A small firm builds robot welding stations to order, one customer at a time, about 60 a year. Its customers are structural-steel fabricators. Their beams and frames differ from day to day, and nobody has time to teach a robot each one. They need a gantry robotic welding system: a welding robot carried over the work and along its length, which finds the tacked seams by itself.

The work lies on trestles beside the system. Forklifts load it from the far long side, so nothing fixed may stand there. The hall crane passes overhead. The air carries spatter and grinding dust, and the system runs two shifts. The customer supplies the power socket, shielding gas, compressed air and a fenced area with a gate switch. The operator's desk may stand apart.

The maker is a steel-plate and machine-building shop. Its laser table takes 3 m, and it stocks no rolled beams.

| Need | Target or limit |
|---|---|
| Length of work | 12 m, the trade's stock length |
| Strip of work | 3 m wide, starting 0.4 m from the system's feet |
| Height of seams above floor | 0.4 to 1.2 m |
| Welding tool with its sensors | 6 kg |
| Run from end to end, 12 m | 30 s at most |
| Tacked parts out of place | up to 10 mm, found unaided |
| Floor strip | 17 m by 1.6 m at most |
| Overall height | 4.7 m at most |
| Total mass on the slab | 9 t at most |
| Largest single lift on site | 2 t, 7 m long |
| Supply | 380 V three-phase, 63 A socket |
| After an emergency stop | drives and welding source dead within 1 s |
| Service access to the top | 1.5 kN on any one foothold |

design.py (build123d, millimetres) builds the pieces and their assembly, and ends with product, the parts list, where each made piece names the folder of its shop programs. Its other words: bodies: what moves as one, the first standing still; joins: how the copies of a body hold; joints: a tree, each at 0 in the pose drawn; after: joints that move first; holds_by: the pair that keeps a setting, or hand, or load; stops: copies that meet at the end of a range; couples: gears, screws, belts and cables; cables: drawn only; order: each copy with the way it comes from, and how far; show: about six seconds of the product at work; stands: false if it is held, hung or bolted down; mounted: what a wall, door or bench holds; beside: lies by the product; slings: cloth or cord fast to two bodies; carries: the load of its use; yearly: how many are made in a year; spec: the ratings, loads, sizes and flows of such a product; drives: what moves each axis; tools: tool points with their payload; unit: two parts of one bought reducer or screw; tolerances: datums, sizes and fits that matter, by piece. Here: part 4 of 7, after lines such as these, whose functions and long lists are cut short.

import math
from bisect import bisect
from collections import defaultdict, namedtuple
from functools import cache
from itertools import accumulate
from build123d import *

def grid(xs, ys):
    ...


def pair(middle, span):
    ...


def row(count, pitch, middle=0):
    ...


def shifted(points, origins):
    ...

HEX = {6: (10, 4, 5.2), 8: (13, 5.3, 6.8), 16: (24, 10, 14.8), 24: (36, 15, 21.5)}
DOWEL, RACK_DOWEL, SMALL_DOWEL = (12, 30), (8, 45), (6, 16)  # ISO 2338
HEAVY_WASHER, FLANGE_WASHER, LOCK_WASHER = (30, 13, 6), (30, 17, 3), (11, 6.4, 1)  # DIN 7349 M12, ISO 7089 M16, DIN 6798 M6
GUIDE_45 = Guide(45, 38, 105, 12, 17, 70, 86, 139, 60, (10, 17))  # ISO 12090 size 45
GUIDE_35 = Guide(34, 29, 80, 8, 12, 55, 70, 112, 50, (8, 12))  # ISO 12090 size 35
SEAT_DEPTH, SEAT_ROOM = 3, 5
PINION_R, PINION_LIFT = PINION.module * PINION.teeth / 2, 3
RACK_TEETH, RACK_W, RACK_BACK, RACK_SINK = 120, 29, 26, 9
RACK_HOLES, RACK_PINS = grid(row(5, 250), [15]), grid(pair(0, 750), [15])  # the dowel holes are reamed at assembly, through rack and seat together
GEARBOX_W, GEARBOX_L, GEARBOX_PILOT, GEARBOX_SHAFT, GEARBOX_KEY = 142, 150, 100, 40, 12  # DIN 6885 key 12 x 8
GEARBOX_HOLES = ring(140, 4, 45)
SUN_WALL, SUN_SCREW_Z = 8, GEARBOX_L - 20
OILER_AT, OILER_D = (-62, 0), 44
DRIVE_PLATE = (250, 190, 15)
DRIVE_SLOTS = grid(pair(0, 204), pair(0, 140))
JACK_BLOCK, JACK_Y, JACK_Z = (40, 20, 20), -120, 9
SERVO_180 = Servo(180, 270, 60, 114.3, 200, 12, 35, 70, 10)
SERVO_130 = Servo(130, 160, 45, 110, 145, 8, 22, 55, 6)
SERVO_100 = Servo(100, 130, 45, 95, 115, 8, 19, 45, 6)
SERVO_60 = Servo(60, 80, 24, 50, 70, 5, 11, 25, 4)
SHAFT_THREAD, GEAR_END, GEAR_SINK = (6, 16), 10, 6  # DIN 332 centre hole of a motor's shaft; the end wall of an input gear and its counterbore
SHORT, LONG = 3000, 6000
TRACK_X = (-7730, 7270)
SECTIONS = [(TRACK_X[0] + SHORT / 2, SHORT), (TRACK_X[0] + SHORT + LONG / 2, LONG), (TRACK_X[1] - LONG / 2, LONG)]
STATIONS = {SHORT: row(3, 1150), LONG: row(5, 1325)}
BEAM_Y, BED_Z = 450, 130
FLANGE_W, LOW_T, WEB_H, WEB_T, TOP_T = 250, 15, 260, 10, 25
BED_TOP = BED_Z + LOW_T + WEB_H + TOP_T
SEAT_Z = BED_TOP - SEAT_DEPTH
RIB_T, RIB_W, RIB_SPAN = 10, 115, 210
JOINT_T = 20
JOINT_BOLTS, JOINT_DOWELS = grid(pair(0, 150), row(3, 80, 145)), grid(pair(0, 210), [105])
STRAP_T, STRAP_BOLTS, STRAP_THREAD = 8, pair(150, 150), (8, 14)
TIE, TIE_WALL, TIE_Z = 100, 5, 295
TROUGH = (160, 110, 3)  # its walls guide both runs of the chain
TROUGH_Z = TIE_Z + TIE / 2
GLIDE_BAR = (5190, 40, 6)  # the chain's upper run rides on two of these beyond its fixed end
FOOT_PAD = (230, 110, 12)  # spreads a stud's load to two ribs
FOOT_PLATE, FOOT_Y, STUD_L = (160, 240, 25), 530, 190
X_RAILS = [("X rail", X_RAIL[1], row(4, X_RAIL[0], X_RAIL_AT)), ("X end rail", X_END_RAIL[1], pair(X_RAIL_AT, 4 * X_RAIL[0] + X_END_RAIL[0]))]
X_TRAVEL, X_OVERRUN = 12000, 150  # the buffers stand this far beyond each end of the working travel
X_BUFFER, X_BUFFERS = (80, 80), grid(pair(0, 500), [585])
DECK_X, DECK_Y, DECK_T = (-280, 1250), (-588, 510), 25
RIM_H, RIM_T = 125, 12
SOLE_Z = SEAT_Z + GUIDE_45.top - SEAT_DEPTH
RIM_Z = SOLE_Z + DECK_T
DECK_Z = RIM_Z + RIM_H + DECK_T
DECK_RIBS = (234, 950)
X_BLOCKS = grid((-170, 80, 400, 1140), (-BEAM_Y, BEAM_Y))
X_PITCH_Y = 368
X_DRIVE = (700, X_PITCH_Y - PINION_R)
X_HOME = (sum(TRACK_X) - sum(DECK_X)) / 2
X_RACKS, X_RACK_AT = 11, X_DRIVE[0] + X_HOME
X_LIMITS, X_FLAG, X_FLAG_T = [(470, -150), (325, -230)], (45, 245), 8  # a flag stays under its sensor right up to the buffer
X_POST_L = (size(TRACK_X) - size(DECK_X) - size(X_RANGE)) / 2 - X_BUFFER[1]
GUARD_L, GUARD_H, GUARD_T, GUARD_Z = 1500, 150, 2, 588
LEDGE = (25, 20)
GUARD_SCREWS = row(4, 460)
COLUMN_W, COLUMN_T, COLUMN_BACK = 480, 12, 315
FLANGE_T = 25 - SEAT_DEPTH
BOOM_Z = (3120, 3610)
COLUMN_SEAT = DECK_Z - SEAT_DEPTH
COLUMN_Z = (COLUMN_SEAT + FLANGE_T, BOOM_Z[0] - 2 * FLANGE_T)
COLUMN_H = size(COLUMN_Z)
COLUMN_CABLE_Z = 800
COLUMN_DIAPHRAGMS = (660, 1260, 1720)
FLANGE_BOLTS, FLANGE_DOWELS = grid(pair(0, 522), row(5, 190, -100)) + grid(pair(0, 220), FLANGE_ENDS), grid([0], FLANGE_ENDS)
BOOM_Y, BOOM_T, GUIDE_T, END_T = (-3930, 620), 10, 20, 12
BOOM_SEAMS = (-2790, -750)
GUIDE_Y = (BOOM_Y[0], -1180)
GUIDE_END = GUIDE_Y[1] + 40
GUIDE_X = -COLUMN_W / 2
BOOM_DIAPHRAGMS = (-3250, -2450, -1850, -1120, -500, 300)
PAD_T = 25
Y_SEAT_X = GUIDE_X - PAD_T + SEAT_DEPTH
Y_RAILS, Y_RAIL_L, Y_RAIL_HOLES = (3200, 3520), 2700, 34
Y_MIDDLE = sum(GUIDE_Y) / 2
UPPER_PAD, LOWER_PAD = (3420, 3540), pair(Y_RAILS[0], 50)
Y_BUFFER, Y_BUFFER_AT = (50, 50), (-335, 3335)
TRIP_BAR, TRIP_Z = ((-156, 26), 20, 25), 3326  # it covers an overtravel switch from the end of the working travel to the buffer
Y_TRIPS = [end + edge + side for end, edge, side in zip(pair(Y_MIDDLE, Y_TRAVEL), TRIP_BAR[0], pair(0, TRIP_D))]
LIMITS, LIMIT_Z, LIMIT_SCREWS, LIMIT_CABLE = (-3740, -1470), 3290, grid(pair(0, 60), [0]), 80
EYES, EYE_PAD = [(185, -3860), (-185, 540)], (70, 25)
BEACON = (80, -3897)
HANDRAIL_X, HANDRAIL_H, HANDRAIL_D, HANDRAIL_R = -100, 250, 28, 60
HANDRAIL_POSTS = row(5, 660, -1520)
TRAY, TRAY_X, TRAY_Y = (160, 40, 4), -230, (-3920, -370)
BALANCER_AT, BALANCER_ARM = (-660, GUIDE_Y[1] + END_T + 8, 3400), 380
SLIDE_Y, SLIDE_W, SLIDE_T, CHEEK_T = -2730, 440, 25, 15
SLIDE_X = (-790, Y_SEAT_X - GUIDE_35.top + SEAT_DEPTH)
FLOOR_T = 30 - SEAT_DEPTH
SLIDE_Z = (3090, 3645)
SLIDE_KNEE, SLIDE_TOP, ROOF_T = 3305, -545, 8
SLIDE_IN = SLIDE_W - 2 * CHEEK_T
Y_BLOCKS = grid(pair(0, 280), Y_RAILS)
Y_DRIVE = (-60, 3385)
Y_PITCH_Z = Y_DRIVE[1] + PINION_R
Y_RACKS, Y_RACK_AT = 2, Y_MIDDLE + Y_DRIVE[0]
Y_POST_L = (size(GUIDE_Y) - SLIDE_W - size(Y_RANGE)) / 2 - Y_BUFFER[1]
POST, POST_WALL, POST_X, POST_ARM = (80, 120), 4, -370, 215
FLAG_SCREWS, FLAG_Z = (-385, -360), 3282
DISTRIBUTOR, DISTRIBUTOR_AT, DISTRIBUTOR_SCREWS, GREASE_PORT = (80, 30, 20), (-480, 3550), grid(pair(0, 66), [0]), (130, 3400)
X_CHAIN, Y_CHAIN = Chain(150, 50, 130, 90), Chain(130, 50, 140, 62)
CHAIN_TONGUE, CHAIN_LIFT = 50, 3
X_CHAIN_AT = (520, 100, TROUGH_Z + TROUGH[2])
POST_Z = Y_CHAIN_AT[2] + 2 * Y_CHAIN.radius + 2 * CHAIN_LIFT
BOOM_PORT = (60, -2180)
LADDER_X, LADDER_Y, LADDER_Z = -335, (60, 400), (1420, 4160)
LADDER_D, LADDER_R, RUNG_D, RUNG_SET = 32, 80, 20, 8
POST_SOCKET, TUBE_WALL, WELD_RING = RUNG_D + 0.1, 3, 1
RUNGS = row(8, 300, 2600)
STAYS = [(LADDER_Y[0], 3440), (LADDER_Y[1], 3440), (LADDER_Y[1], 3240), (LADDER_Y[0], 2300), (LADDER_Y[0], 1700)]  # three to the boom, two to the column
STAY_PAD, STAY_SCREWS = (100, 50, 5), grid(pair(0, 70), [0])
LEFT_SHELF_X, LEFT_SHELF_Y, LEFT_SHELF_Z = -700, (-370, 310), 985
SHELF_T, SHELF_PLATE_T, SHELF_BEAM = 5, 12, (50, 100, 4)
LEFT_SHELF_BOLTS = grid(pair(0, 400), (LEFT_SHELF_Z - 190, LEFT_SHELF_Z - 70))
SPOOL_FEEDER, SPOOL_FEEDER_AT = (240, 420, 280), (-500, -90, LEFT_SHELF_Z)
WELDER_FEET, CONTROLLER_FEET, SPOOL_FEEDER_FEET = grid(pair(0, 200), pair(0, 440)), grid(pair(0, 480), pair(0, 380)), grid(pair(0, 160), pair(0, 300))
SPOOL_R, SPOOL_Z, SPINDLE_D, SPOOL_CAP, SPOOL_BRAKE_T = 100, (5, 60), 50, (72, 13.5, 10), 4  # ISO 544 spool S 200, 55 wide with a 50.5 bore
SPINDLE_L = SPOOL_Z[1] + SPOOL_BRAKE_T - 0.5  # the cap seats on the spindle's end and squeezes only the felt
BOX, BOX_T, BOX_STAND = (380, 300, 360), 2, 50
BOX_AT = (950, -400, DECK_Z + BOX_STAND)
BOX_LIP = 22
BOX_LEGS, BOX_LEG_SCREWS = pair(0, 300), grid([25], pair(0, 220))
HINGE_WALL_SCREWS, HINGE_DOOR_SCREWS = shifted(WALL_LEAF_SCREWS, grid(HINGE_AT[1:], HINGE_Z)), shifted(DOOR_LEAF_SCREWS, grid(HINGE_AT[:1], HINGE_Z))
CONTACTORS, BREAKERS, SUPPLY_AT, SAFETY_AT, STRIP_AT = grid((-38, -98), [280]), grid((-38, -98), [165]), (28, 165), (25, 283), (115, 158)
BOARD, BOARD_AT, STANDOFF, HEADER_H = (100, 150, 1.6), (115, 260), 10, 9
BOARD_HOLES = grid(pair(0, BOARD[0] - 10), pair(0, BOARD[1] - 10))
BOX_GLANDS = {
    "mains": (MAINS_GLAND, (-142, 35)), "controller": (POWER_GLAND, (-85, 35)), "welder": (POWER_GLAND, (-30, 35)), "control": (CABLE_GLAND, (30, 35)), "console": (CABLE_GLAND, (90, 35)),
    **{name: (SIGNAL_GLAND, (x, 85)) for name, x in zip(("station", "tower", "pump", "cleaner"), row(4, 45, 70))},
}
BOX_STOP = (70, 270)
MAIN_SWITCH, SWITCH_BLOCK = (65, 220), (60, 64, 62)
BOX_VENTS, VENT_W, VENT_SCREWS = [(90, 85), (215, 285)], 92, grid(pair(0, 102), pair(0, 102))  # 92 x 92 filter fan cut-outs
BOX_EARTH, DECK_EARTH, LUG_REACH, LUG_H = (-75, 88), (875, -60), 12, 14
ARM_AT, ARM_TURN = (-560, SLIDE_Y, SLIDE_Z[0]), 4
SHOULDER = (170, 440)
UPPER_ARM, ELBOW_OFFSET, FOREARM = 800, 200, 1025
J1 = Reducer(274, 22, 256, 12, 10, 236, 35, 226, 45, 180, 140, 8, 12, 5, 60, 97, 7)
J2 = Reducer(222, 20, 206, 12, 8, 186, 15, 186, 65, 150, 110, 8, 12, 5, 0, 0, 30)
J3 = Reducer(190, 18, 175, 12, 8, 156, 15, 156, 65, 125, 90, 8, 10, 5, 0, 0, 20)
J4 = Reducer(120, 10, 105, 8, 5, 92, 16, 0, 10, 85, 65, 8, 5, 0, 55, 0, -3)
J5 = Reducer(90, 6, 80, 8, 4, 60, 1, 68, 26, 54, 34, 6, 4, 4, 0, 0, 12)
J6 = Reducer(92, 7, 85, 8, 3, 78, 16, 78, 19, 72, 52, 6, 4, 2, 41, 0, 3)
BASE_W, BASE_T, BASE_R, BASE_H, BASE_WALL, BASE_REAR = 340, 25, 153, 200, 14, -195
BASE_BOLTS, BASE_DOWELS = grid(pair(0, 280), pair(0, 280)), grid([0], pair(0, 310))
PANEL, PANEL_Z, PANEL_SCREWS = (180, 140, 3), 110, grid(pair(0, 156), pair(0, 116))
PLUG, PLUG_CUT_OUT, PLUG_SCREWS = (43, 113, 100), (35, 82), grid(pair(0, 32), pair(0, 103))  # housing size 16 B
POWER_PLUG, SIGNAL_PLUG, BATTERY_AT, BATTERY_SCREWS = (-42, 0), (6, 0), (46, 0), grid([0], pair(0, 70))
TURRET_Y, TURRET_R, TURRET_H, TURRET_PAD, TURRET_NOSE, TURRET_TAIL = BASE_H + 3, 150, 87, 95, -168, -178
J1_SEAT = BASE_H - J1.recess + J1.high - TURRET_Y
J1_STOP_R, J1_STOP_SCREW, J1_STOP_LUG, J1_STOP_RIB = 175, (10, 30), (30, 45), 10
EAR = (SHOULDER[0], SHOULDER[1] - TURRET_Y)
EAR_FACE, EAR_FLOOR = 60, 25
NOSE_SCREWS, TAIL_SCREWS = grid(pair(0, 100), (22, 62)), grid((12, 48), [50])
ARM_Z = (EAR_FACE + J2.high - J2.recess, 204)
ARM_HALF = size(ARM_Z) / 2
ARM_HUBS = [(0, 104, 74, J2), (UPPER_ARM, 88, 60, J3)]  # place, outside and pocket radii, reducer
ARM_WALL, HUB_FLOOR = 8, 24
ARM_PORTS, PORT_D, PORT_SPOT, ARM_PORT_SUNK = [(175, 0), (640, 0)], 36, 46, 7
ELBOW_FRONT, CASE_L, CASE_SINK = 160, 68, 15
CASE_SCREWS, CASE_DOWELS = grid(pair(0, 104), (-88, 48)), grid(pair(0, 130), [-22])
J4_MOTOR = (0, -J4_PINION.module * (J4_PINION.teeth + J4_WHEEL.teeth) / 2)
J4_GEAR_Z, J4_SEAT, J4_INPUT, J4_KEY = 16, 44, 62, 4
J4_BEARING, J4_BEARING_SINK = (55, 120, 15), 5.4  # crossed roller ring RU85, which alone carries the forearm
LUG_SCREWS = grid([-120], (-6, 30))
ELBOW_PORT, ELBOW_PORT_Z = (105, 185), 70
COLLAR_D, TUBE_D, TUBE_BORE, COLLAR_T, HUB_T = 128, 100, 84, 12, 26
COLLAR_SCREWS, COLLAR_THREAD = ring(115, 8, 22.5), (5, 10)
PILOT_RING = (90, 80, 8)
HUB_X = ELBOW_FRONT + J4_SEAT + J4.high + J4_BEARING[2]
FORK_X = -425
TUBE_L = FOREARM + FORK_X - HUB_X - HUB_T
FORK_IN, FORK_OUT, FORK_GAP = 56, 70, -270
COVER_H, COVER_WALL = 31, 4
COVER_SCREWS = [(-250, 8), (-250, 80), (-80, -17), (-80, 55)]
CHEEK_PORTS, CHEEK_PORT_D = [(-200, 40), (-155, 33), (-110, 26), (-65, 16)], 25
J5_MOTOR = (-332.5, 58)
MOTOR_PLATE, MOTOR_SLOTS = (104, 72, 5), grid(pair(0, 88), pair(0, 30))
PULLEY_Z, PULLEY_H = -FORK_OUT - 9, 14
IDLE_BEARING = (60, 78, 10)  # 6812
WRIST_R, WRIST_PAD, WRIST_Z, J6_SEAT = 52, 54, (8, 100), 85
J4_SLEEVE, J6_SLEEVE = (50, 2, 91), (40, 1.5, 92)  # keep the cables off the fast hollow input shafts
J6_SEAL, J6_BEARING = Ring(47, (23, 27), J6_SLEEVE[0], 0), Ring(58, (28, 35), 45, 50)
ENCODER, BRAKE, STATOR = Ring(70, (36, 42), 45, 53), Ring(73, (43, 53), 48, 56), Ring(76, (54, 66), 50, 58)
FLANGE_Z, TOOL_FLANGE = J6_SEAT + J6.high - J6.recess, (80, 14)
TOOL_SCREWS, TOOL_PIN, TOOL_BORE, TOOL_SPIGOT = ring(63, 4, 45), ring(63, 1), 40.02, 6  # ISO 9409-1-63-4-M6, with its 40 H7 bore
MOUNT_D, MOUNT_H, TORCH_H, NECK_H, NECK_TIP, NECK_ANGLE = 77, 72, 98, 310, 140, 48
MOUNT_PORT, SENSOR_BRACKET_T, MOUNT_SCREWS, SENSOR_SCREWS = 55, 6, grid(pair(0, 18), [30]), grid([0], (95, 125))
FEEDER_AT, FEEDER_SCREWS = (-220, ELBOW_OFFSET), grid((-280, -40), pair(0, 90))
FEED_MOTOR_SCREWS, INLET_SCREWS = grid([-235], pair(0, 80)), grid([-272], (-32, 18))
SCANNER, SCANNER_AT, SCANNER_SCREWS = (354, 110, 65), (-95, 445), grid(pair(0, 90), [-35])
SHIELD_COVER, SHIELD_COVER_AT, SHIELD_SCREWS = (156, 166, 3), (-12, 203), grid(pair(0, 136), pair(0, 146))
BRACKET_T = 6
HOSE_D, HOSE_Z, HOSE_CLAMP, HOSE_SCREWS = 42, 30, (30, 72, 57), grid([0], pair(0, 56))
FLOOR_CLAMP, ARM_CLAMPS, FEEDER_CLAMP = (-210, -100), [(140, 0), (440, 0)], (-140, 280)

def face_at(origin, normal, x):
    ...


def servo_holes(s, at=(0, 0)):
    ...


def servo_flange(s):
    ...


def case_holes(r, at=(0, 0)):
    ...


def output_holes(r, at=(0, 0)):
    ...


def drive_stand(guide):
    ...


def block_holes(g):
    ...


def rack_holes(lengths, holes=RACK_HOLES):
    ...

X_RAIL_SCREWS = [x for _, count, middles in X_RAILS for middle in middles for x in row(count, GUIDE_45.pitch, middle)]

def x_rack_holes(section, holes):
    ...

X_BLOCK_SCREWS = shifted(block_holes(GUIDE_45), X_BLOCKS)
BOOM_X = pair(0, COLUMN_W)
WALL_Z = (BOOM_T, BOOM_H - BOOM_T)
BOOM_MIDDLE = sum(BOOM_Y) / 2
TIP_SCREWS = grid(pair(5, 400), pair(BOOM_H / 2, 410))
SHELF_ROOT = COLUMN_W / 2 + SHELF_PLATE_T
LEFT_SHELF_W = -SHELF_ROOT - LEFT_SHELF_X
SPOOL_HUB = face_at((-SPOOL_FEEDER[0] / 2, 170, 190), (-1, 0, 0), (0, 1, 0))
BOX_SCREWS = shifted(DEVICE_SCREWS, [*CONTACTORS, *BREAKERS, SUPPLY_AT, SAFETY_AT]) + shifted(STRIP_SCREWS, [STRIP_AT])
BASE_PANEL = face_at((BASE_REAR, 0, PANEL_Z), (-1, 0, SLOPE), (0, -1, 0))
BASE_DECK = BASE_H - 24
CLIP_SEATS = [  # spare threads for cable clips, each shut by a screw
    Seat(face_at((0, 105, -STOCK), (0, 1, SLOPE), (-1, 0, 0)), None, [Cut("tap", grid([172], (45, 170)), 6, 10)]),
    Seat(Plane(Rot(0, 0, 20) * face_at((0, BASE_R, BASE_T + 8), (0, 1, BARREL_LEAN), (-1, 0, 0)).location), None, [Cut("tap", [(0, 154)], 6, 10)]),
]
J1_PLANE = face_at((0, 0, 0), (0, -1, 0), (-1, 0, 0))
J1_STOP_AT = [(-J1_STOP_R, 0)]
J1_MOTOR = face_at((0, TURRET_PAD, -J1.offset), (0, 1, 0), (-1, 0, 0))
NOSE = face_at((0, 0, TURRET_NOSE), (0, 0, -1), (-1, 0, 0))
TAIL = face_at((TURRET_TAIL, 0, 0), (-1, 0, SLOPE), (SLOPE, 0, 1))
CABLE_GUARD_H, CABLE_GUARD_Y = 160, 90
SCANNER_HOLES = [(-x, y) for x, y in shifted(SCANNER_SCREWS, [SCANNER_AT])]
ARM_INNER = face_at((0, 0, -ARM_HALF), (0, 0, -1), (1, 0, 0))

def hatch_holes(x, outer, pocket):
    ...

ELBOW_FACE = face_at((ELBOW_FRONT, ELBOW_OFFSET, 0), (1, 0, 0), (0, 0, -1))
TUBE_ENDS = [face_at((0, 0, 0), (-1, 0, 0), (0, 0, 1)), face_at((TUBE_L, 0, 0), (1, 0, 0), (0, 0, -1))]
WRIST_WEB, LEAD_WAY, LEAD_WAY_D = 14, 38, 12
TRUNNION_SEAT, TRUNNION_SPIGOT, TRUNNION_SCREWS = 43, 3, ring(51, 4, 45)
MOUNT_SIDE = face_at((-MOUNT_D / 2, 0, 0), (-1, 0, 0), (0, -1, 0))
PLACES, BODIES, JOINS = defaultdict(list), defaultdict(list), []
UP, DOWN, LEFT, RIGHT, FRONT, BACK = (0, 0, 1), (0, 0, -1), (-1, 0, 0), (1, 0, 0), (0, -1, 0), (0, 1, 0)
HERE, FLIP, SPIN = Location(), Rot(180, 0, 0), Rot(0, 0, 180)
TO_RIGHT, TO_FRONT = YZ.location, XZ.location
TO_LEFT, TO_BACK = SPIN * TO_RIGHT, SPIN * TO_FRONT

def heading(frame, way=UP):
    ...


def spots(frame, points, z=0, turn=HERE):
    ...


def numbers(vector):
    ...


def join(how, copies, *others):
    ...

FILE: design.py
class Bench:
    """One group of the assembly: it names the copies, notes their places and bodies, and lists the steps that bring them in."""

    def __init__(self, name, body, frame=HERE):
        self.name, self.body, self.frame, self.steps = name, body, frame, []

    def copy(self, piece, spot, body=None):
        PLACES[piece].append(self.frame * spot)
        BODIES[body or self.body].append(f"{piece}-{len(PLACES[piece])}")
        return BODIES[body or self.body][-1]

    def step(self, copies, way, travel, then=None):
        way = heading(self.frame, way)
        if not self.steps:
            self.steps.append({"put": copies})
        elif then:
            moves = then if isinstance(then, list) else [then]
            self.steps.append({"put": copies, "path": [numbers(way * travel), *[numbers(heading(self.frame, move)) for move in moves]]})
        else:
            self.steps.append({"put": copies, "from": numbers(way), "travel": travel})
        return copies

    def fit(self, piece, where, way=None, travel=100, then=None, body=None, singly=False):
        where = where if isinstance(where, list) else [where]
        lots = [[spot] for spot in where] if singly else [where]
        return [name for lot in lots for name in self.step([self.copy(piece, spot, body) for spot in lot], way or heading(lot[0]), travel, then)]

    def screw(self, kind, d, length, where, **how):
        return self.fit(f"{kind} M{d}x{length}", where, **{"travel": length + 3, **how})

    def unit(self, parts, way, travel):
        """The (piece, place, body) parts of one bought unit."""
        return self.step([self.copy(*part) for part in parts], way, travel)

    def take(self, group, way, travel, then=None):
        self.steps.append({"group": group.name, "steps": group.steps})
        self.step(["@" + group.name], way, travel, then)

    def motor(self, s, spot, rotor):
        name = f"Servo {s.frame}"
        return self.unit([(f"{name} stator", spot), (f"{name} rotor", spot, rotor), (f"{name} brake and encoder", spot)], heading(spot), s.stub + 250)[:2]

    def motor_screws(self, s, spot, length):
        self.screw(CAP_SCREW, s.screw, length, spots(spot, servo_holes(s), servo_flange(s)))

    def servo(self, s, spot, rotor, screw_length):
        parts = self.motor(s, spot, rotor)
        self.motor_screws(s, spot, screw_length)
        return parts

    def reducer(self, axis, spot, output_body):
        parts = [(f"{axis} reducer case", spot), (f"{axis} reducer output", spot, output_body), (f"{axis} reducer input", spot, f"{axis} input")]
        return self.unit(parts, heading(spot), 120)


CAP_SCREW, BUTTON_SCREW, HEX_BOLT, SET_SCREW = "Cap screw", "Button screw", "Hex bolt", "Set screw"
site = Bench("site", "track")


def flange_bolts(seam):
    """They come in sideways between a beam's flanges, a row on each side of its web."""
    for side in (-1, 1):
        bolts, aside = [p for p in JOINT_BOLTS if p[0] * side > 0], heading(seam, (side * FLANGE_W / 2, 0, 0))
        site.screw(HEX_BOLT, 16, 60, spots(seam, bolts, JOINT_T), then=aside)
        site.fit("Joint nut", spots(seam, bolts, -JOINT_T, FLIP), travel=30, then=aside)


def flange_screws(seats):
    site.fit("Flange washer", seats, travel=60, singly=True)
    site.screw(CAP_SCREW, 16, 45, [seat * Pos(0, 0, FLANGE_WASHER[2]) for seat in seats], singly=True)


# Track
FEET = [(middle + x, y) for middle, length in SECTIONS for x in STATIONS[length] for y in (-FOOT_Y, FOOT_Y)]
levelling_plates = site.fit("Levelling plate", [Pos(x, y) * (SPIN if y > 0 else HERE) for x, y in FEET])
site.fit("Levelling stud", spots(HERE, FEET, STUD_L + 1))
site.fit("Levelling nut", spots(HERE, FEET, FOOT_PLATE[2]), travel=STUD_L)
site.fit("Levelling nut", spots(HERE, FEET, BED_Z - FOOT_PAD[2] - HEX[24][2]))
joint_plates = {}

for (middle, length), which in zip(SECTIONS, ("left", "middle", "right")):
    bed, kind = Bench(f"{which} section", "track", Pos(middle, 0, BED_Z)), "short" if length == SHORT else "long"
    beams, webs = [Pos(0, -BEAM_Y) * SPIN, Pos(0, BEAM_Y)], []
    for beam, top_name in zip(beams, (f"Rail flange {kind}", f"Rack flange {which}")):
        girder = Bench(f"{which} beam {len(webs) + 1}", "track", bed.frame * beam)
        low = girder.fit(f"Low flange {kind}", HERE)
        web = girder.fit(f"Web {kind}", Pos(0, 0, LOW_T))
        top = girder.fit(top_name, Pos(0, 0, LOW_T + WEB_H))
        ribs = girder.fit("Track rib", [Pos(x - RIB_T / 2, WEB_T / 2, LOW_T) * TO_RIGHT for at in STATIONS[length] for x in pair(at, RIB_SPAN)], BACK, 150)
        join("weld", web, low, top, ribs)
        join("weld", ribs, low, top)
        if webs:
            join("weld", top, girder.fit("Datum strip", spots(HERE, grid(row(length // SHORT, SHORT), [-GUIDE_45.width / 2]), BED_TOP - BED_Z)))
        join("weld", low, girder.fit("Foot pad", spots(HERE, grid(STATIONS[length], [FOOT_Y - BEAM_Y]), -FOOT_PAD[2]), DOWN))
        for x, way in ((-length / 2, LEFT), (length / 2 - JOINT_T, RIGHT)):
            end = girder.fit("Joint plate", Pos(x, 0) * TO_RIGHT, way)
            join("weld", end, web, low, top)
            if heading(beam, way).X < 0:
                joint_plates[middle, beam.position.Y] = end
        if webs:
            ties = bed.fit("Cross tie", spots(HERE, grid(STATIONS[length], [0]), TIE_Z - BED_Z, TO_FRONT), BACK, 200)
        bed.take(girder, BACK, 300)
        webs += web
    join("weld", ties, webs)
    if length == LONG:
        trough = bed.fit(f"Trough {which}", Pos(0, X_CHAIN_AT[1], TROUGH_Z - BED_Z))
        join("weld", trough, ties)
    if which == "middle":
        edges = grid([2 - length / 2], pair(X_CHAIN_AT[1], TROUGH[0] - 2 * TROUGH[2] - GLIDE_BAR[1]))
        join("weld", trough, bed.fit("Glide bar", spots(HERE, edges, X_CHAIN_AT[2] + CHAIN_LIFT + X_CHAIN.high - GLIDE_BAR[2] - BED_Z)))
    for (x, y), end, outward in zip(X_LIMITS, pair(X_HOME, X_TRAVEL), (TO_BACK, TO_FRONT)):
        for tie, station in zip(ties, STATIONS[length]):
            if abs(x + end - middle - station) < TIE / 2:
                join("weld", [tie], bed.fit("Track limit flag", Pos(station, y, TROUGH_Z - BED_Z) * outward * Pos(0, 0, -X_FLAG_T / 2), UP))
    site.take(bed, UP, 400)
for y, out in ((-BEAM_Y, FRONT), (BEAM_Y, BACK)):
    site.fit("Levelling nut", spots(HERE, [p for p in FEET if p[1] * y > 0], BED_Z + LOW_T), travel=60, then=Vector(out) * 100)
    for middle, length in SECTIONS[1:]:
        seam = Pos(middle - length / 2, y, BED_Z)
        for x, z in JOINT_DOWELS:  # reamed through both plates once the sections are lined up
            join("press", joint_plates[middle, y], site.fit("Dowel", seam * TO_RIGHT * Pos(x, z, -DOWEL[1] / 2), travel=40, then=(0, x, 0)))
        flange_bolts(seam * TO_RIGHT)
        strap = seam * (TO_FRONT if y < 0 else TO_BACK) * Pos(0, 0, FLANGE_W / 2)
        site.fit("Joint strap", strap)
        site.screw(CAP_SCREW, 8, 20, spots(strap, grid(pair(0, JOINT_T), STRAP_BOLTS), STRAP_T))
for name, _, middles in X_RAILS:
    site.fit(name, spots(HERE, grid(middles, (-BEAM_Y, BEAM_Y)), SEAT_Z), singly=True)
site.screw(CAP_SCREW, 12, 40, spots(HERE, grid(X_RAIL_SCREWS, (-BEAM_Y, BEAM_Y)), SEAT_Z + GUIDE_45.high - GUIDE_45.sink))
X_RACK = Pos(X_RACK_AT, X_PITCH_Y, SEAT_Z)
site.fit("X rack", X_RACK)
site.screw(CAP_SCREW, 8, 35, spots(X_RACK, rack_holes(X_RACKS), RACK_W - RACK_SINK))
for (middle, length), which in zip(SECTIONS, ("left", "middle", "right")):
    pins = spots(Pos(middle, BEAM_Y, SEAT_Z), x_rack_holes((middle, length), RACK_PINS), RACK_W - RACK_DOWEL[1])
    join("press", [f"Rack flange {which}-1"], site.fit("Rack dowel", pins))
site.fit("X block", spots(HERE, X_BLOCKS, SEAT_Z), RIGHT, TRACK_X[1] - DECK_X[0], body="carriage")
x_buffers = []
for x, out, name in ((TRACK_X[0], TO_LEFT, "left stop"), (TRACK_X[1], TO_RIGHT, "right stop")):
    stop = Bench(name, "track", Pos(x, 0, BED_Z) * out)
    ends = shifted(X_BUFFERS, [(0, -BED_Z)])
    join("weld", stop.fit("Track stop", HERE), stop.fit("X buffer post", spots(HERE, ends, 0, FLIP)))
    x_buffers += stop.fit("X buffer", spots(HERE, ends, -X_POST_L, FLIP))[:1]
    site.take(stop, heading(out), 800)
    for y in (-BEAM_Y, BEAM_Y):
        flange_bolts(stop.frame * Pos(y, 0))


def jack_screw(bench, block, length=45):
    """It pushes the drive's plate toward the rack to set the mesh; the nut locks it."""
    bench.fit("Jack nut", block * Pos(0, -JACK_BLOCK[1] / 2, JACK_Z) * TO_FRONT, travel=length)
    bench.screw(HEX_BOLT, 8, length, block * Pos(0, -DRIVE_PLATE[1] / 2 - JACK_Y - length, JACK_Z) * TO_FRONT)


def travel_drive(axis, body, seat, guide, servo, screw_length, past_gap):
    """Gearbox, pinion and motor on a slotted plate. Seat has the rack's seat on z = 0 and the rack toward +y; the pinion stands past_gap along x from a gap's middle."""
    stand = drive_stand(guide)
    drive = Bench(f"{axis} drive", body, seat * Pos(0, 0, stand))
    mesh = Rot(0, 0, 90 + math.degrees(past_gap / PINION_R))
    case, output, sun = drive.unit([(f"{axis} gearbox case", HERE), (f"{axis} gearbox output", mesh, f"{axis} pinion"), (f"{axis} gearbox input", HERE, f"{axis} input")], UP, 100)
    drive.fit("Drive plate", Pos(0, 0, -DRIVE_PLATE[2]), DOWN, stand)
    drive.screw(CAP_SCREW, 10, 30, spots(HERE, GEARBOX_HOLES, -DRIVE_PLATE[2], FLIP))
    pinion = drive.fit("Pinion", Pos(0, 0, PINION_LIFT - stand) * mesh, DOWN, body=f"{axis} pinion")
    join("press", pinion, [output])  # warmed to 150 C, it slides on over its key
    drive.fit(f"{axis} pinion oiler", Pos(*OILER_AT, -DRIVE_PLATE[2]), DOWN)
    drive.fit("Heavy washer", spots(HERE, DRIVE_SLOTS), travel=60, singly=True)
    site.take(drive, heading(seat), 600)
    site.screw(CAP_SCREW, 12, 40, spots(drive.frame, DRIVE_SLOTS, HEAVY_WASHER[2]))
    motor = site.servo(servo, drive.frame * Pos(0, 0, GEARBOX_L), f"{axis} input", screw_length)
    site.screw(SET_SCREW, 6, SUN_WALL, drive.frame * TO_FRONT * Pos(0, SUN_SCREW_Z, servo.shaft / 2 + SUN_WALL), travel=servo.frame / 2, body=f"{axis} input")
    return motor, pinion[0]


# Carriage
carriage = Bench("carriage", "carriage")
sole = carriage.fit("Carriage sole", Pos(0, 0, SOLE_Z))
X_SEAT = Pos(*X_DRIVE, SEAT_Z)
X_JACK = Pos(X_DRIVE[0], X_DRIVE[1] + JACK_Y, RIM_Z)
join("weld", sole, carriage.fit("Jack block", X_JACK))
jack_screw(carriage, X_JACK)
ribs = carriage.fit("Carriage rib", spots(HERE, grid(DECK_RIBS, [0]), RIM_Z, TO_RIGHT), UP, 150)
rims = carriage.fit("Carriage rim", spots(HERE, grid([0], (DECK_Y[0] + RIM_T, DECK_Y[1])), RIM_Z, TO_FRONT), UP, 150)
carriage_ends = carriage.fit("Carriage end", spots(HERE, grid((DECK_X[0], DECK_X[1] - RIM_T), [0]), RIM_Z, TO_RIGHT), UP, 150)
join("weld", sole, ribs, rims, carriage_ends)
join("weld", carriage.fit("Carriage deck", Pos(0, 0, DECK_Z - DECK_T)), rims, carriage_ends, ribs)
GUARD = Pos(DECK_X[1] - GUARD_L / 2, DECK_Y[0] - LEDGE[0] / 2, GUARD_Z)
join("weld", carriage.fit("Guard ledge", GUARD * Pos(0, 0, -LEDGE[1]), FRONT), rims[:1])
for seat in spots(HERE, X_LIMITS, SOLE_Z, FLIP):
    carriage.fit("Limit sensor", seat)
    carriage.screw(CAP_SCREW, 5, 16, spots(seat, LIMIT_SCREWS, 6))
site.body = "carriage"
site.take(carriage, UP, 300)
site.fit("Cap screw M10x35", spots(HERE, X_BLOCK_SCREWS, RIM_Z), travel=200)
x_motor, x_pinion = travel_drive("X", "carriage", X_SEAT, GUIDE_45, SERVO_180, 40, X_DRIVE[0] - X_RACK_AT)
site.fit("Guard", GUARD, FRONT)
site.screw(BUTTON_SCREW, 6, 12, spots(GUARD, grid(GUARD_SCREWS, [0]), GUARD_T))

# Column
column = Bench("column", "carriage", Pos(0, 0, COLUMN_Z[0]))
sides = column.fit("Column left", Pos(-COLUMN_W / 2, 0) * TO_RIGHT)
back = column.fit("Column back", Pos(0, COLUMN_BACK) * TO_FRONT, BACK)
diaphragms = column.fit("Column diaphragm", [Pos(0, 0, z) for z in COLUMN_DIAPHRAGMS], RIGHT, 500)
sides = sides + column.fit("Column right", Pos(COLUMN_W / 2 - COLUMN_T, 0) * TO_RIGHT)
front = column.fit("Column front", HERE, FRONT, 300)
join("weld", sides, back, diaphragms, front)
OVER = Rot(0, 180, 0)
column_flanges = column.fit("Column flange", [OVER, Pos(0, 0, COLUMN_H)], singly=True)
join("weld", column_flanges, sides, back, front)
join("snap", back, column.fit("Column grommet", Pos(0, COLUMN_BACK - COLUMN_T, COLUMN_CABLE_Z) * TO_BACK))
join("press", ["Carriage deck-1"], site.fit("Dowel", spots(HERE, FLANGE_DOWELS, COLUMN_SEAT - DOWEL[1] / 2)))
site.take(column, UP, 600)
flange_screws(spots(HERE, FLANGE_BOLTS, COLUMN_Z[0]))
join("press", column_flanges[1:], site.fit("Dowel", spots(HERE, FLANGE_DOWELS, COLUMN_Z[1] + FLANGE_T - DOWEL[1] / 2)))

# Boom
boom = Bench("boom", "carriage", Pos(0, 0, BOOM_Z[0]))
floors = [boom.fit(f"Boom floor {which}", Pos(0, y)) for which, y in (("tail", 0), ("middle", BOOM_SEAMS[0]), ("tip", BOOM_Y[0]))]
guide_wall = boom.fit("Boom wall guide", Pos(GUIDE_X, 0) * TO_RIGHT, UP)
tail_wall = boom.fit("Boom wall tail", Pos(GUIDE_X, 0) * TO_RIGHT, LEFT)
join("weld", guide_wall, floors[1], floors[2], tail_wall, boom.fit("Boom diaphragm guide", [Pos(0, y) * TO_FRONT for y in BOOM_DIAPHRAGMS if y < GUIDE_END], UP, 500))
join("weld", tail_wall, floors[0], floors[1], boom.fit("Boom diaphragm tail", [Pos(0, y) * TO_FRONT for y in BOOM_DIAPHRAGMS if y > GUIDE_END], UP, 500))
join("weld", floors[1], floors[0], floors[2])
join("weld", boom.fit("Boom tip frame", Pos(0, BOOM_Y[0] + END_T) * TO_FRONT), guide_wall, floors[2])
walls = [boom.fit("Boom wall right", Pos(BOOM_X[1] - BOOM_T, y) * TO_RIGHT) for y in (BOOM_MIDDLE, BOOM_Y[0])]
roofs = []
for which, eye in zip(("tail", "tip"), EYES[::-1]):
    lid = Bench(f"{which} roof", "carriage", boom.frame * Pos(0, 0, WALL_Z[1]))
    roofs.append(lid.fit(f"Boom roof {which}", HERE))
    join("weld", roofs[-1], lid.fit("Eye pad", Pos(*eye, -EYE_PAD[1]), DOWN))
    boom.take(lid, UP, 100)
join("weld", walls[0], floors[0], floors[1], walls[1], roofs[0])
join("weld", walls[1], floors[1], floors[2], roofs[1])
join("weld", roofs[0], tail_wall, roofs[1], boom.fit("Boom tail plate", Pos(0, BOOM_Y[1]) * TO_BACK))
join("weld", roofs[1], guide_wall)
join("weld", floors[0], boom.fit("Boom flange", OVER))
boom.frame = HERE
for which, span in (("Upper", UPPER_PAD), ("Lower", LOWER_PAD)):
    join("weld", guide_wall, boom.fit(f"{which} rail pad", Pos(GUIDE_X, Y_MIDDLE, sum(span) / 2) * TO_LEFT))
join("weld", ["Upper rail pad-1"], boom.fit("Datum strip", Pos(GUIDE_X - PAD_T, Y_MIDDLE, Y_RAILS[1] - GUIDE_35.width / 2) * TO_LEFT))
stop_plate = boom.fit("Boom stop plate", Pos(0, GUIDE_Y[1] + END_T, BOOM_Z[0]) * TO_FRONT, LEFT, 150)
join("weld", stop_plate, guide_wall, boom.fit("Balancer arm", Pos(BALANCER_AT), BACK))
Y_POSTS = [Pos(Y_BUFFER_AT[0], y, Y_BUFFER_AT[1]) * TO_FRONT for y in (GUIDE_Y[0] + Y_POST_L, GUIDE_Y[1])]
join("weld", guide_wall, boom.fit("Y buffer post", Y_POSTS, LEFT, 150))
ROOF = Pos(0, 0, BOOM_Z[1])
join("weld", boom.fit("Chain tray", ROOF * Pos(TRAY_X, sum(TRAY_Y) / 2) * Rot(0, 0, -90)), *roofs)
# The stainless rails, like the trough's glide bars, are welded on with 309L filler.
posts = boom.fit("Handrail post", spots(ROOF, grid([HANDRAIL_X], HANDRAIL_POSTS), -BOOM_T))
for post, y in zip(posts, HANDRAIL_POSTS):
    join("weld", [post], roofs[y < BOOM_MIDDLE])
join("weld", boom.fit("Handrail", ROOF, travel=300), posts, *roofs)
join("weld", boom.fit("Tip hoop", ROOF, travel=300), roofs[1])
boom.fit("Lifting eye", spots(ROOF, EYES))
join("snap", floors[0], boom.fit("Boom grommet", Pos(0, 0, BOOM_Z[0] + BOOM_T) * OVER))
join("snap", roofs[1], boom.fit("Boom grommet", ROOF * Pos(*BOOM_PORT, -BOOM_T)))
RAIL_SEATS = [Pos(Y_SEAT_X, Y_MIDDLE, z) * TO_LEFT for z in Y_RAILS]
for seat in RAIL_SEATS:
    boom.fit("Y rail", seat)
    boom.screw(CAP_SCREW, 8, 35, spots(seat, grid(row(Y_RAIL_HOLES, GUIDE_35.pitch), [0]), GUIDE_35.high - GUIDE_35.sink))
boom.fit("Y block", spots(Pos(Y_SEAT_X, SLIDE_Y) * TO_LEFT, Y_BLOCKS), FRONT, 1500, body="slide")
Y_RACK = Pos(Y_SEAT_X, Y_RACK_AT, Y_PITCH_Z) * TO_LEFT
boom.fit("Y rack", Y_RACK)
boom.screw(CAP_SCREW, 8, 35, spots(Y_RACK, rack_holes(Y_RACKS), RACK_W - RACK_SINK))
join("press", ["Upper rail pad-1"], boom.fit("Rack dowel", spots(Y_RACK, rack_holes(Y_RACKS, RACK_PINS), RACK_W - RACK_DOWEL[1])))
y_buffers = boom.fit("Y buffer", [Y_POSTS[0] * FLIP, Y_POSTS[1] * Pos(0, 0, Y_POST_L)], singly=True)
END_PLATE = Pos(0, BOOM_Y[0], BOOM_Z[0]) * TO_FRONT
boom.fit("Boom end plate", END_PLATE)
boom.screw(BUTTON_SCREW, 8, 25, spots(END_PLATE, TIP_SCREWS, END_T))
boom.fit("Signal tower", ROOF * Pos(*BEACON))
boom.fit("Balancer", Pos(BALANCER_AT), DOWN)
for y in LIMITS:
    seat = Pos(GUIDE_X, y, LIMIT_Z) * TO_LEFT
    boom.fit("Limit sensor", seat)
    boom.screw(CAP_SCREW, 5, 16, spots(seat, LIMIT_SCREWS, 6))
boom.fit("Overtravel switch", [Pos(GUIDE_X, y, TRIP_Z) * TO_LEFT for y in Y_TRIPS])
site.take(boom, UP, 300)
flange_screws(spots(HERE, FLANGE_BOLTS, COLUMN_Z[1], FLIP))

# Cross-slide
slide = Bench("slide", "slide", Pos(0, SLIDE_Y))
SLIDE_FACE = Pos(SLIDE_X[1] - SLIDE_T, 0)
back = slide.fit("Slide back", SLIDE_FACE * Pos(0, 0, SLIDE_Z[0]) * TO_RIGHT)
Y_JACK = SLIDE_FACE * Pos(0, Y_DRIVE[0], Y_DRIVE[1] + JACK_Y) * TO_LEFT
join("weld", back, slide.fit("Jack block", Y_JACK))
floor = slide.fit("Slide floor", Pos(ARM_AT[0], 0, SLIDE_Z[0] - SEAT_DEPTH), LEFT)
cheeks = [slide.fit("Slide cheek", Pos(SLIDE_X[1], y, SLIDE_Z[0]) * TO_FRONT, way)[0] for y, way in ((-SLIDE_IN / 2, FRONT), (SLIDE_W / 2, BACK))]
roof = slide.fit("Slide roof", Pos(POST_X, 0, SLIDE_Z[1]))
join("weld", cheeks, back, floor, roof)
join("weld", back, floor)
join("weld", slide.fit("Chain post", Pos(POST_X, 0, SLIDE_Z[1] + ROOF_T)), roof, slide.fit("Chain arm", Pos(POST_X, 0, POST_Z + POST[0] / 2)))
join("weld", back, slide.fit("Trip bar", Pos(SLIDE_X[1], 0, TRIP_Z) * TO_RIGHT))
jack_screw(slide, Y_JACK)
GREASER = Pos(0, SLIDE_IN / 2) * TO_FRONT * Pos(*DISTRIBUTOR_AT)
slide.fit("Grease distributor", GREASER)
slide.screw(CAP_SCREW, 6, 35, spots(GREASER, DISTRIBUTOR_SCREWS, DISTRIBUTOR[2]))
site.body = "slide"
site.take(slide, LEFT, 400)
site.screw(CAP_SCREW, 8, 30, spots(slide.frame * SLIDE_FACE * TO_LEFT, shifted(block_holes(GUIDE_35), Y_BLOCKS)))
for side in (-1, 1):
    flag = face_at((GUIDE_X, SLIDE_Y + side * SLIDE_W / 2, FLAG_Z), (0, side, 0), (0, 0, side)).location
    site.fit("Limit flag", flag)
    site.screw(CAP_SCREW, 4, 10, spots(flag, [(0, x - GUIDE_X) for x in FLAG_SCREWS], 2))
Y_SEAT = Pos(Y_SEAT_X, SLIDE_Y + Y_DRIVE[0], Y_DRIVE[1]) * TO_LEFT
y_motor, y_pinion = travel_drive("Y", "slide", Y_SEAT, GUIDE_35, SERVO_130, 25, Y_RACK_AT - SLIDE_Y - Y_DRIVE[0])

# Arm: the frames of its links as they stand
BASE = Pos(ARM_AT) * FLIP
ARM = Pos(ARM_AT) * Rot(0, 0, ARM_TURN) * Rot(-90, 0, 0)
TURRET = ARM * Pos(0, TURRET_Y)
UPPER = ARM * Pos(*SHOULDER, sum(ARM_Z) / 2) * Rot(0, 0, 90)
ELBOW = ARM * Pos(SHOULDER[0], SHOULDER[1] + UPPER_ARM)
CASE = ELBOW * ELBOW_FACE.location
FORK = ELBOW * Pos(FOREARM, ELBOW_OFFSET)
WRIST = FORK * TO_FRONT
TOOL = WRIST * Pos(0, 0, FLANGE_Z + TOOL_FLANGE[1])
J1_AT = TURRET * J1_PLANE.offset(-J1_SEAT).location
J2_AT = TURRET * Pos(*EAR, EAR_FACE) * Rot(0, 0, -90)
J3_AT = ELBOW * Pos(0, 0, EAR_FACE)
J4_AT = CASE * Pos(0, 0, J4_SEAT)
J5_AT = FORK * Pos(0, 0, -FORK_OUT - J5.flange)
J6_AT = WRIST * Pos(0, 0, J6_SEAT)
EAR_MOTOR = Pos(0, 0, EAR_FLOOR - EAR_FACE) * FLIP
J4_MOTOR_AT = CASE * Pos(*J4_MOTOR) * SPIN
J5_MOTOR_AT = FORK * Pos(*J5_MOTOR, -FORK_OUT)
motors = {}


def cycloidal_joint(bench, axis, r, seat, servo, motor_at, case_screw, motor_screw, output_body, output_spot=None):
    """The input gear is screwed to the motor's shaft on the bench, and enters the reducer with it."""
    bench.unit([(f"{axis} reducer case", seat), (f"{axis} reducer output", output_spot or seat, output_body)], heading(seat), 120)
    bench.screw(CAP_SCREW, r.screw, case_screw, spots(seat, case_holes(r), r.flange))
    drive, gear = Bench(f"{axis} motor", bench.body), seat * Pos(0, r.offset)
    motors[axis] = drive.motor(servo, motor_at, f"{axis} input")
    drive.fit(f"{axis} reducer input", gear, body=f"{axis} input")
    drive.screw(CAP_SCREW, *SHAFT_THREAD, gear * Pos(0, 0, r.reach - GEAR_SINK), travel=30, body=f"{axis} input")
    bench.take(drive, heading(motor_at), servo.stub + 250)
    bench.motor_screws(servo, motor_at, motor_screw)


def hose_clamp(bench, seat, body):
    bench.fit("Hose clamp", seat, travel=60, body=body)
    bench.screw(CAP_SCREW, 6, 65, spots(seat, HOSE_SCREWS, HOSE_CLAMP[2]), body=body)


arm = Bench("arm", "turret")
arm.fit("Turret", TURRET)
stop_screw = arm.screw(CAP_SCREW, *J1_STOP_SCREW, spots(TURRET * J1_PLANE.location, J1_STOP_AT))
cycloidal_joint(arm, "J1", J1, J1_AT, SERVO_130, TURRET * J1_MOTOR.location, 40, 25, "slide", Pos(J1_AT.position))
cycloidal_joint(arm, "J2", J2, J2_AT, SERVO_130, J2_AT * EAR_MOTOR, 35, 25, "upper arm")
arm.body = "slide"
arm_base = arm.fit("Arm base", BASE, UP)
arm.fit("Cap screw M12x40", spots(BASE, output_holes(J1), BASE_DECK, FLIP), travel=BASE_H + 30)
join("press", arm.fit("Dowel", spots(BASE, BASE_DOWELS, -14), UP), arm_base)
panel = Bench("connector panel", "slide", BASE * BASE_PANEL.location)
panel.fit("Connector panel", HERE)
for name, at in (("Harness plug", POWER_PLUG), ("Signal plug", SIGNAL_PLUG)):
    panel.fit(name, Pos(*at, PANEL[2]))
    panel.screw(BUTTON_SCREW, 4, 10, spots(Pos(*at), PLUG_SCREWS, 0, FLIP))
panel.fit("Encoder battery", Pos(*BATTERY_AT) * FLIP)
panel.screw(BUTTON_SCREW, 4, 10, spots(Pos(*BATTERY_AT), BATTERY_SCREWS, PANEL[2]))
arm.take(panel, LEFT, 100)
arm.screw(BUTTON_SCREW, 6, 10, spots(panel.frame, PANEL_SCREWS, PANEL[2]))
for seat in CLIP_SEATS:
    arm.screw(BUTTON_SCREW, 6, 8, spots(BASE * seat.plane.location, seat.cuts[0].points))

elbow = Bench("elbow", "elbow")
join("press", elbow.fit("Elbow", ELBOW), elbow.fit("Arm grommet", ELBOW * Pos(*ELBOW_PORT, ELBOW_PORT_Z), travel=30))
cycloidal_joint(elbow, "J3", J3, J3_AT, SERVO_100, J3_AT * EAR_MOTOR, 30, 20, "upper arm")
gear_case = Bench("J4 drive", "elbow")
gear_case.fit("Gear case", CASE)
j4_unit = Bench("J4 reducer", "elbow")
join("glue", j4_unit.reducer("J4", J4_AT * Rot(0, 0, -90), "forearm")[2:], j4_unit.fit("J4 wheel", CASE * Pos(0, 0, J4_GEAR_Z) * Rot(0, 0, -90), heading(CASE, DOWN), body="J4 input"))
gear_case.take(j4_unit, heading(CASE), 80)
J4_RING = J4_AT * Pos(0, 0, J4.high)
gear_case.unit([("J4 bearing outer", J4_RING), ("J4 bearing inner", J4_RING, "forearm")], heading(CASE), 40)
gear_case.screw(CAP_SCREW, J4.screw, 30, spots(J4_RING, case_holes(J4), J4_BEARING[2] - J4_BEARING_SINK))
j4_motor = Bench("J4 motor", "elbow", J4_MOTOR_AT)
motors["J4"] = j4_motor.motor(SERVO_60, FLIP, "J4 rotor")
join("glue", motors["J4"][1:], j4_motor.fit("J4 pinion", Pos(0, 0, J4_GEAR_Z - 2), body="J4 rotor"))
gear_case.take(j4_motor, heading(CASE, DOWN), 60)
gear_case.motor_screws(SERVO_60, J4_MOTOR_AT * FLIP, 14)
join("press", ["Elbow-1"], elbow.fit("Small dowel", spots(CASE, CASE_DOWELS, -SMALL_DOWEL[1] / 2)))
elbow.take(gear_case, heading(CASE), 150)
elbow.screw(CAP_SCREW, 6, 65, spots(CASE, CASE_SCREWS, CASE_L - CASE_SINK))

arm.body = "upper arm"
link = Bench("upper arm", "upper arm", UPPER)
join("press", link.fit("Upper arm", HERE), link.fit("Arm grommet", spots(ARM_INNER.location, ARM_PORTS, -ARM_PORT_SUNK), travel=30))
for spot in spots(HERE, ARM_CLAMPS, ARM_HALF):
    hose_clamp(link, spot, "upper arm")
arm.take(link, heading(UPPER), 100)
for (x, outer, pocket, r), hatch, length in zip(ARM_HUBS, ("Shoulder hatch", "Elbow hatch"), (40, 35)):
    if x:
        arm.take(elbow, heading(UPPER, DOWN), 100)
    arm.fit(f"Cap screw M{r.out_screw}x{length}", spots(UPPER, output_holes(r, (x, 0)), HUB_FLOOR - ARM_HALF), travel=110)
    arm.fit(hatch, UPPER * Pos(x, 0, ARM_HALF))
    arm.screw(BUTTON_SCREW, 4, 8, spots(UPPER, hatch_holes(x, outer, pocket), ARM_HALF + 2))

fork = Bench("fork", "forearm")
fork.fit("Fork", FORK)
join("press", ["Fork-1"], fork.fit("Cheek plug", spots(FORK, CHEEK_PORTS, -FORK_OUT, FLIP), travel=30))
join("press", ["Fork-1"], fork.fit("Cheek plug", spots(FORK, CHEEK_PORTS[1:], FORK_OUT), travel=30))  # the wrist's leads fill the first port
fork.fit("Wrist", WRIST, heading(FORK, RIGHT), 150, body="wrist")
j5_input = fork.reducer("J5", J5_AT, "wrist")[2:]
fork.steps[-1]["from"] = numbers(heading(FORK, DOWN))
fork.screw(CAP_SCREW, 4, 14, spots(J5_AT, case_holes(J5), 0, FLIP))
fork.fit("Cap screw M4x16", spots(FORK, output_holes(J5), WRIST_WEB - WRIST_PAD), travel=140, body="wrist")
IDLE = FORK * Pos(0, 0, FORK_OUT - IDLE_BEARING[2])
idle_rings = fork.unit([("Idle bearing outer", IDLE), ("Idle bearing inner", IDLE, "wrist")], heading(FORK), 30)
join("press", idle_rings[:1], ["Fork-1"])
join("glue", idle_rings[1:], fork.fit("Trunnion", FORK * Pos(0, 0, WRIST_PAD), body="wrist"))
fork.screw(CAP_SCREW, 4, 25, spots(FORK, TRUNNION_SCREWS, FORK_OUT), body="wrist")
j5_motor = Bench("J5 motor", "forearm", J5_MOTOR_AT)
j5_motor.fit("J5 motor plate", Pos(0, 0, -MOTOR_PLATE[2]))
motors["J5"] = j5_motor.servo(SERVO_60, HERE, "J5 rotor", 12)
join("glue", motors["J5"][1:], j5_motor.fit("Motor pulley", Pos(0, 0, PULLEY_Z + FORK_OUT) * FLIP, body="J5 rotor"))
fork.take(j5_motor, heading(FORK, DOWN), 130)
fork.screw(CAP_SCREW, 4, 12, spots(J5_MOTOR_AT, MOTOR_SLOTS, -MOTOR_PLATE[2], FLIP))
join("glue", j5_input, fork.fit("Wrist pulley", FORK * Pos(0, 0, PULLEY_Z) * FLIP, body="J5 input"))
BELT = FORK * Pos(0, 0, PULLEY_Z - PULLEY_H / 2) * Rot(0, 0, math.degrees(math.atan2(J5_MOTOR[1], J5_MOTOR[0])))
fork.steps.append({"put": [fork.copy("Timing belt", BELT)], "in_place": "wound"})
for name, side in (("Belt cover", -1), ("Cable cover", 1)):
    fork.fit(name, FORK * Pos(0, 0, side * FORK_OUT), heading(FORK, (0, 0, side)))
    fork.screw(BUTTON_SCREW, 4, 40, spots(FORK, COVER_SCREWS, side * (FORK_OUT + COVER_H), HERE if side > 0 else FLIP))
fork.body = "wrist"
join("press", ["Wrist-1"], fork.fit("J6 seal", WRIST * Pos(0, 0, J6_SEAL.z[0])), fork.fit("J6 lead seal", WRIST * Pos(0, LEAD_WAY, J6_SEAL.z[1])))
j6_unit = Bench("J6 drive", "wrist")
rotor_shaft = j6_unit.fit("J6 rotor shaft", WRIST, body="J6 input")
J6_RACE = WRIST * Pos(0, 0, J6_BEARING.z[0])
join("glue", ["Wrist-1"], fork.unit([("J6 bearing outer", J6_RACE), ("J6 bearing inner", J6_RACE, "J6 input")], heading(WRIST), 100)[:1])
FRAMELESS = [("J6 encoder", "J6 encoder ring", ENCODER), ("J6 brake", "J6 brake hub", BRAKE), ("J6 stator", "J6 rotor", STATOR)]
in_wrist = [fork.fit(name, WRIST * Pos(0, 0, part.z[0]))[0] for name, _, part in FRAMELESS]
on_shaft = [j6_unit.fit(name, WRIST * Pos(0, 0, part.z[0]), heading(WRIST, DOWN), body="J6 input")[0] for _, name, part in FRAMELESS[::-1]]
join("glue", in_wrist, ["Wrist-1"])
join("glue", rotor_shaft, on_shaft, j6_unit.reducer("J6", J6_AT, "flange")[2:])
motors["J6"] = [in_wrist[-1], on_shaft[0]]
fork.take(j6_unit, heading(WRIST), 100)
fork.screw(CAP_SCREW, 3, 14, spots(J6_AT, case_holes(J6), J6.flange))
fork.fit("Tool flange", WRIST * Pos(0, 0, FLANGE_Z), body="flange")
fork.screw(CAP_SCREW, 4, 12, spots(TOOL, output_holes(J6), -7), body="flange")
join("glue", ["Tool flange-1"], fork.fit("J6 cable sleeve", TOOL * Pos(0, 0, -TOOL_SPIGOT - J6_SLEEVE[2]), body="flange"))
join("press", ["Tool flange-1"], fork.fit("Small dowel", spots(TOOL, TOOL_PIN, -SMALL_DOWEL[1] / 2), body="flange"))

arm.body = "forearm"
HUB, TUBE = CASE * Pos(0, 0, HUB_X - ELBOW_FRONT), FORK * Pos(FORK_X - TUBE_L, 0)
arm.fit("Forearm hub", HUB)
arm.screw(CAP_SCREW, J4.out_screw, 45, spots(HUB, output_holes(J4), HUB_T - 4))
join("glue", ["Forearm hub-1"], arm.fit("J4 cable sleeve", HUB * Pos(0, 0, HUB_T - 4 - J4_SLEEVE[2])))
for end in TUBE_ENDS:
    arm.fit("Pilot ring", TUBE * end.location * Pos(0, 0, 0.1 - PILOT_RING[2] / 2), heading(HUB))
    arm.take(fork, heading(HUB), 60) if end.origin.X else arm.fit("Forearm tube", TUBE, heading(HUB))
    arm.screw(CAP_SCREW, 5, 20, spots(TUBE * end.location, COLLAR_SCREWS, -COLLAR_T, FLIP), singly=True)
site.take(arm, DOWN, 100)
site.screw(CAP_SCREW, 16, 50, spots(BASE, BASE_BOLTS, BASE_T), singly=True)
SLIDE_CLAMP = Pos(ARM_AT) * Pos(*FLOOR_CLAMP, FLOOR_T)
hose_clamp(site, SLIDE_CLAMP, "slide")

# Scanner, feeder and torch
site.body = "turret"
site.fit("Cable guard", TURRET * TAIL.location * Pos(0, CABLE_GUARD_Y) * Rot(0, 0, 90))
site.screw(BUTTON_SCREW, 6, 12, spots(TURRET * TAIL.location, TAIL_SCREWS, 3))
scanner = Bench("scanner", "turret", TURRET * NOSE.location)
scanner.fit("Scanner bracket", HERE)
scanner.fit("Scanner bracket cover", Pos(*SHIELD_COVER_AT, BRACKET_T))

scanner.screw(BUTTON_SCREW, 6, 8, spots(Pos(*SHIELD_COVER_AT), SHIELD_SCREWS, BRACKET_T + SHIELD_COVER[2]))
scanner.fit("Scanner", Pos(-SCANNER_AT[0], SCANNER_AT[1], BRACKET_T) * Rot(0, 180, 0), UP)
scanner.screw(CAP_SCREW, 6, 16, spots(HERE, SCANNER_HOLES, 0, FLIP))
site.take(scanner, heading(scanner.frame), 100)
site.screw(CAP_SCREW, 8, 18, spots(scanner.frame, NOSE_SCREWS, BRACKET_T))
feeder = Bench("feeder", "elbow", ELBOW * Pos(*FEEDER_AT))
feeder.unit([("Wire feeder", HERE), ("Wire feeder motor", HERE), ("Wire feeder inlet", HERE)], UP, 100)
feeder.screw(CAP_SCREW, 5, 20, spots(HERE, FEED_MOTOR_SCREWS, 45), travel=40)
feeder.screw(CAP_SCREW, 5, 20, spots(HERE, INLET_SCREWS, -40, FLIP), travel=40)
feeder.fit("Feeder bracket", Pos(-FEEDER_AT[0], -FEEDER_AT[1], EAR_FACE))
feeder.screw(CAP_SCREW, 6, 16, spots(HERE, FEEDER_SCREWS, EAR_FACE + BRACKET_T))
site.take(feeder, heading(ELBOW, LEFT), 200)
site.screw(CAP_SCREW, 8, 20, spots(ELBOW, LUG_SCREWS, EAR_FACE + BRACKET_T), body="elbow")
ELBOW_CLAMP = ELBOW * Pos(*FEEDER_CLAMP, EAR_FACE + BRACKET_T)
hose_clamp(site, ELBOW_CLAMP, "elbow")
site.body = "flange"
site.unit([("Collision mount", TOOL), ("Torch body", TOOL), ("Torch neck", TOOL)], heading(TOOL), 50)
site.screw(CAP_SCREW, 6, 16, spots(TOOL, TOOL_SCREWS, 8), travel=MOUNT_H + 10, singly=True)
sensor = Bench("seam sensor", "flange", TOOL * MOUNT_SIDE.location)
sensor.fit("Seam sensor", Pos(0, 0, SENSOR_BRACKET_T))
sensor.fit("Sensor bracket", HERE, DOWN)
sensor.screw(CAP_SCREW, 5, 14, spots(HERE, SENSOR_SCREWS, 0, FLIP))
site.take(sensor, heading(sensor.frame), 60)
site.screw(CAP_SCREW, 5, 14, spots(sensor.frame, MOUNT_SCREWS, SENSOR_BRACKET_T))

# Ladder, shelves and welding equipment
site.body = "carriage"
ladder = Bench("ladder", "carriage", Pos(LADDER_X, 0))
hoops = [ladder.fit("Ladder hoop front", Pos(0, LADDER_Y[0], LADDER_Z[0]))]
rungs = ladder.fit("Ladder rung", [Pos(0, LADDER_Y[0] + RUNG_SET, z) * TO_BACK for z in RUNGS])
hoops.append(ladder.fit("Ladder hoop rear", Pos(0, LADDER_Y[1], LADDER_Z[0]), BACK))
join("weld", rungs, *hoops)
for hoop, y in zip(hoops, LADDER_Y):
    join("weld", hoop, ladder.fit("Ladder weld ring", Pos(-2 * LADDER_R, y, (sum(LADDER_Z) - WELD_RING) / 2), LEFT))
stays = ladder.fit("Ladder stay", spots(TO_RIGHT, STAYS, RUNG_SET))
for stay, pad, (y, z) in zip(stays, ladder.fit("Ladder pad", spots(TO_RIGHT, STAYS, GUIDE_X - LADDER_X - STAY_PAD[2])), STAYS):
    join("weld", [stay], [pad], hoops[LADDER_Y.index(y)])
site.take(ladder, LEFT, 200)
site.screw(CAP_SCREW, 8, 16, spots(TO_RIGHT, shifted(STAY_SCREWS, STAYS), GUIDE_X - STAY_PAD[2], FLIP))

left_shelf = Bench("left shelf", "carriage", Pos(-SHELF_ROOT, 0, LEFT_SHELF_Z))
root = left_shelf.fit("Left shelf plate", TO_RIGHT)
gussets = left_shelf.fit("Left shelf gusset", spots(HERE, grid([0], (-300, 250)), -SHELF_T, TO_BACK), LEFT)
top = left_shelf.fit("Left shelf", Pos(-LEFT_SHELF_W / 2, 0))
join("weld", gussets, root, top)
join("weld", root, top)
left_shelf.frame = Pos(SPOOL_FEEDER_AT)
left_shelf.fit("Spool feeder", HERE)
spool = left_shelf.fit("Wire spool", HERE, LEFT, body="spool")
spool_brake = left_shelf.fit("Spool brake", SPOOL_HUB.offset(SPINDLE_L - SPOOL_BRAKE_T).location)
left_shelf.fit("Spool cap", SPOOL_HUB.offset(SPINDLE_L).location)
left_shelf.screw(CAP_SCREW, 12, 25, SPOOL_HUB.offset(SPINDLE_L + SPOOL_CAP[2]).location)
left_shelf.screw(CAP_SCREW, 8, 18, spots(HERE, SPOOL_FEEDER_FEET, -SHELF_T, FLIP))
site.take(left_shelf, LEFT, 300)
site.screw(CAP_SCREW, 12, 25, spots(TO_RIGHT, LEFT_SHELF_BOLTS, -SHELF_ROOT, FLIP))

box = Bench("drive box", "carriage", Pos(BOX_AT))
walls = box.fit("Box body", face_at((0, 0, BOX[2] / 2), BACK, DOWN).location)
BOX_RIGHT = Pos(BOX[0] / 2, 0) * TO_RIGHT
join("press", walls, box.fit("Clinch nut", spots(BOX_RIGHT, HINGE_WALL_SCREWS, -BOX_T, FLIP), travel=20, then=(0, 0, 400)))
lids = [box.fit("Box lid", Pos(0, 0, z), way) for z, way in ((-BOX_T, DOWN), (BOX[2], UP))]
join("weld", walls, *lids)
for lid, z in zip(lids, (0, BOX[2] - BOX_LIP)):
    join("weld", box.fit("Box sill", Pos(0, BOX_T, z) * TO_FRONT), walls, lid)
join("weld", lids[0], box.fit("Box leg", [Pos(x, BOX[1] / 2, -BOX_STAND) * Rot(0, 0, -math.copysign(90, x)) for x in BOX_LEGS], DOWN))
BOX_WALL = Pos(0, BOX[1] - BOX_T) * TO_FRONT
for g, at in BOX_GLANDS.values():
    box.fit(g.name, BOX_WALL * Pos(*at, -BOX_T) * FLIP)
    box.fit(g.nut, BOX_WALL * Pos(*at), travel=40, then=[(0, 0, 100), (0, -300, 0)])
for name, at in zip(("Filter fan", "Outlet filter"), BOX_VENTS):
    seat = Pos(BOX[0] / 2, *at) * TO_RIGHT
    box.fit(name, seat)
    box.screw(BUTTON_SCREW, 4, 8, spots(seat, VENT_SCREWS, -BOX_T, FLIP), travel=60, then=[(0, 0, BOX[2] / 2 - at[1]), (0, -BOX[1], 0)])


def earth_lug(bench, seat, travel=50):
    """On a toothed washer and bare metal; gives the place of the screw's head or the nut."""
    bench.fit("Lock washer", seat, travel=travel)
    bench.fit("Earth lug", seat * Pos(0, 0, LOCK_WASHER[2]), travel=travel)
    return seat * Pos(0, 0, LOCK_WASHER[2] + 1)


box.screw(CAP_SCREW, 6, 16, earth_lug(box, BOX_WALL * Pos(*BOX_EARTH, -BOX_T) * FLIP))
box.fit("Small nut", earth_lug(box, BOX_WALL * Pos(*BOX_EARTH), 320), travel=320)
join("press", walls, box.fit("Standoff", spots(BOX_WALL, shifted(BOARD_HOLES, [BOARD_AT]), -BOX_T), BACK))
box.fit("Relay board", BOX_WALL * Pos(*BOARD_AT, STANDOFF - BOX_T), travel=320)
box.screw(CAP_SCREW, 3, 6, spots(BOX_WALL, shifted(BOARD_HOLES, [BOARD_AT]), STANDOFF - BOX_T + BOARD[2]))
for name, places in (("Contactor", CONTACTORS), ("Welder breaker", BREAKERS[:1]), ("Circuit breaker", BREAKERS[1:]), ("Power supply", [SUPPLY_AT]), ("Safety relay", [SAFETY_AT]), ("Terminal strip", [STRIP_AT])):
    box.fit(name, spots(BOX_WALL, places), travel=320)
box.screw(BUTTON_SCREW, 4, 8, spots(BOX_WALL, BOX_SCREWS, -BOX_T, FLIP))
box.fit("Stop button", BOX_RIGHT * Pos(*BOX_STOP))
box.fit("Panel nut", BOX_RIGHT * Pos(*BOX_STOP, -BOX_T) * FLIP, travel=45, then=(0, -150, 0))
SWITCH = Pos(-BOX[0] / 2, *MAIN_SWITCH) * TO_LEFT
box.fit("Main switch", SWITCH)
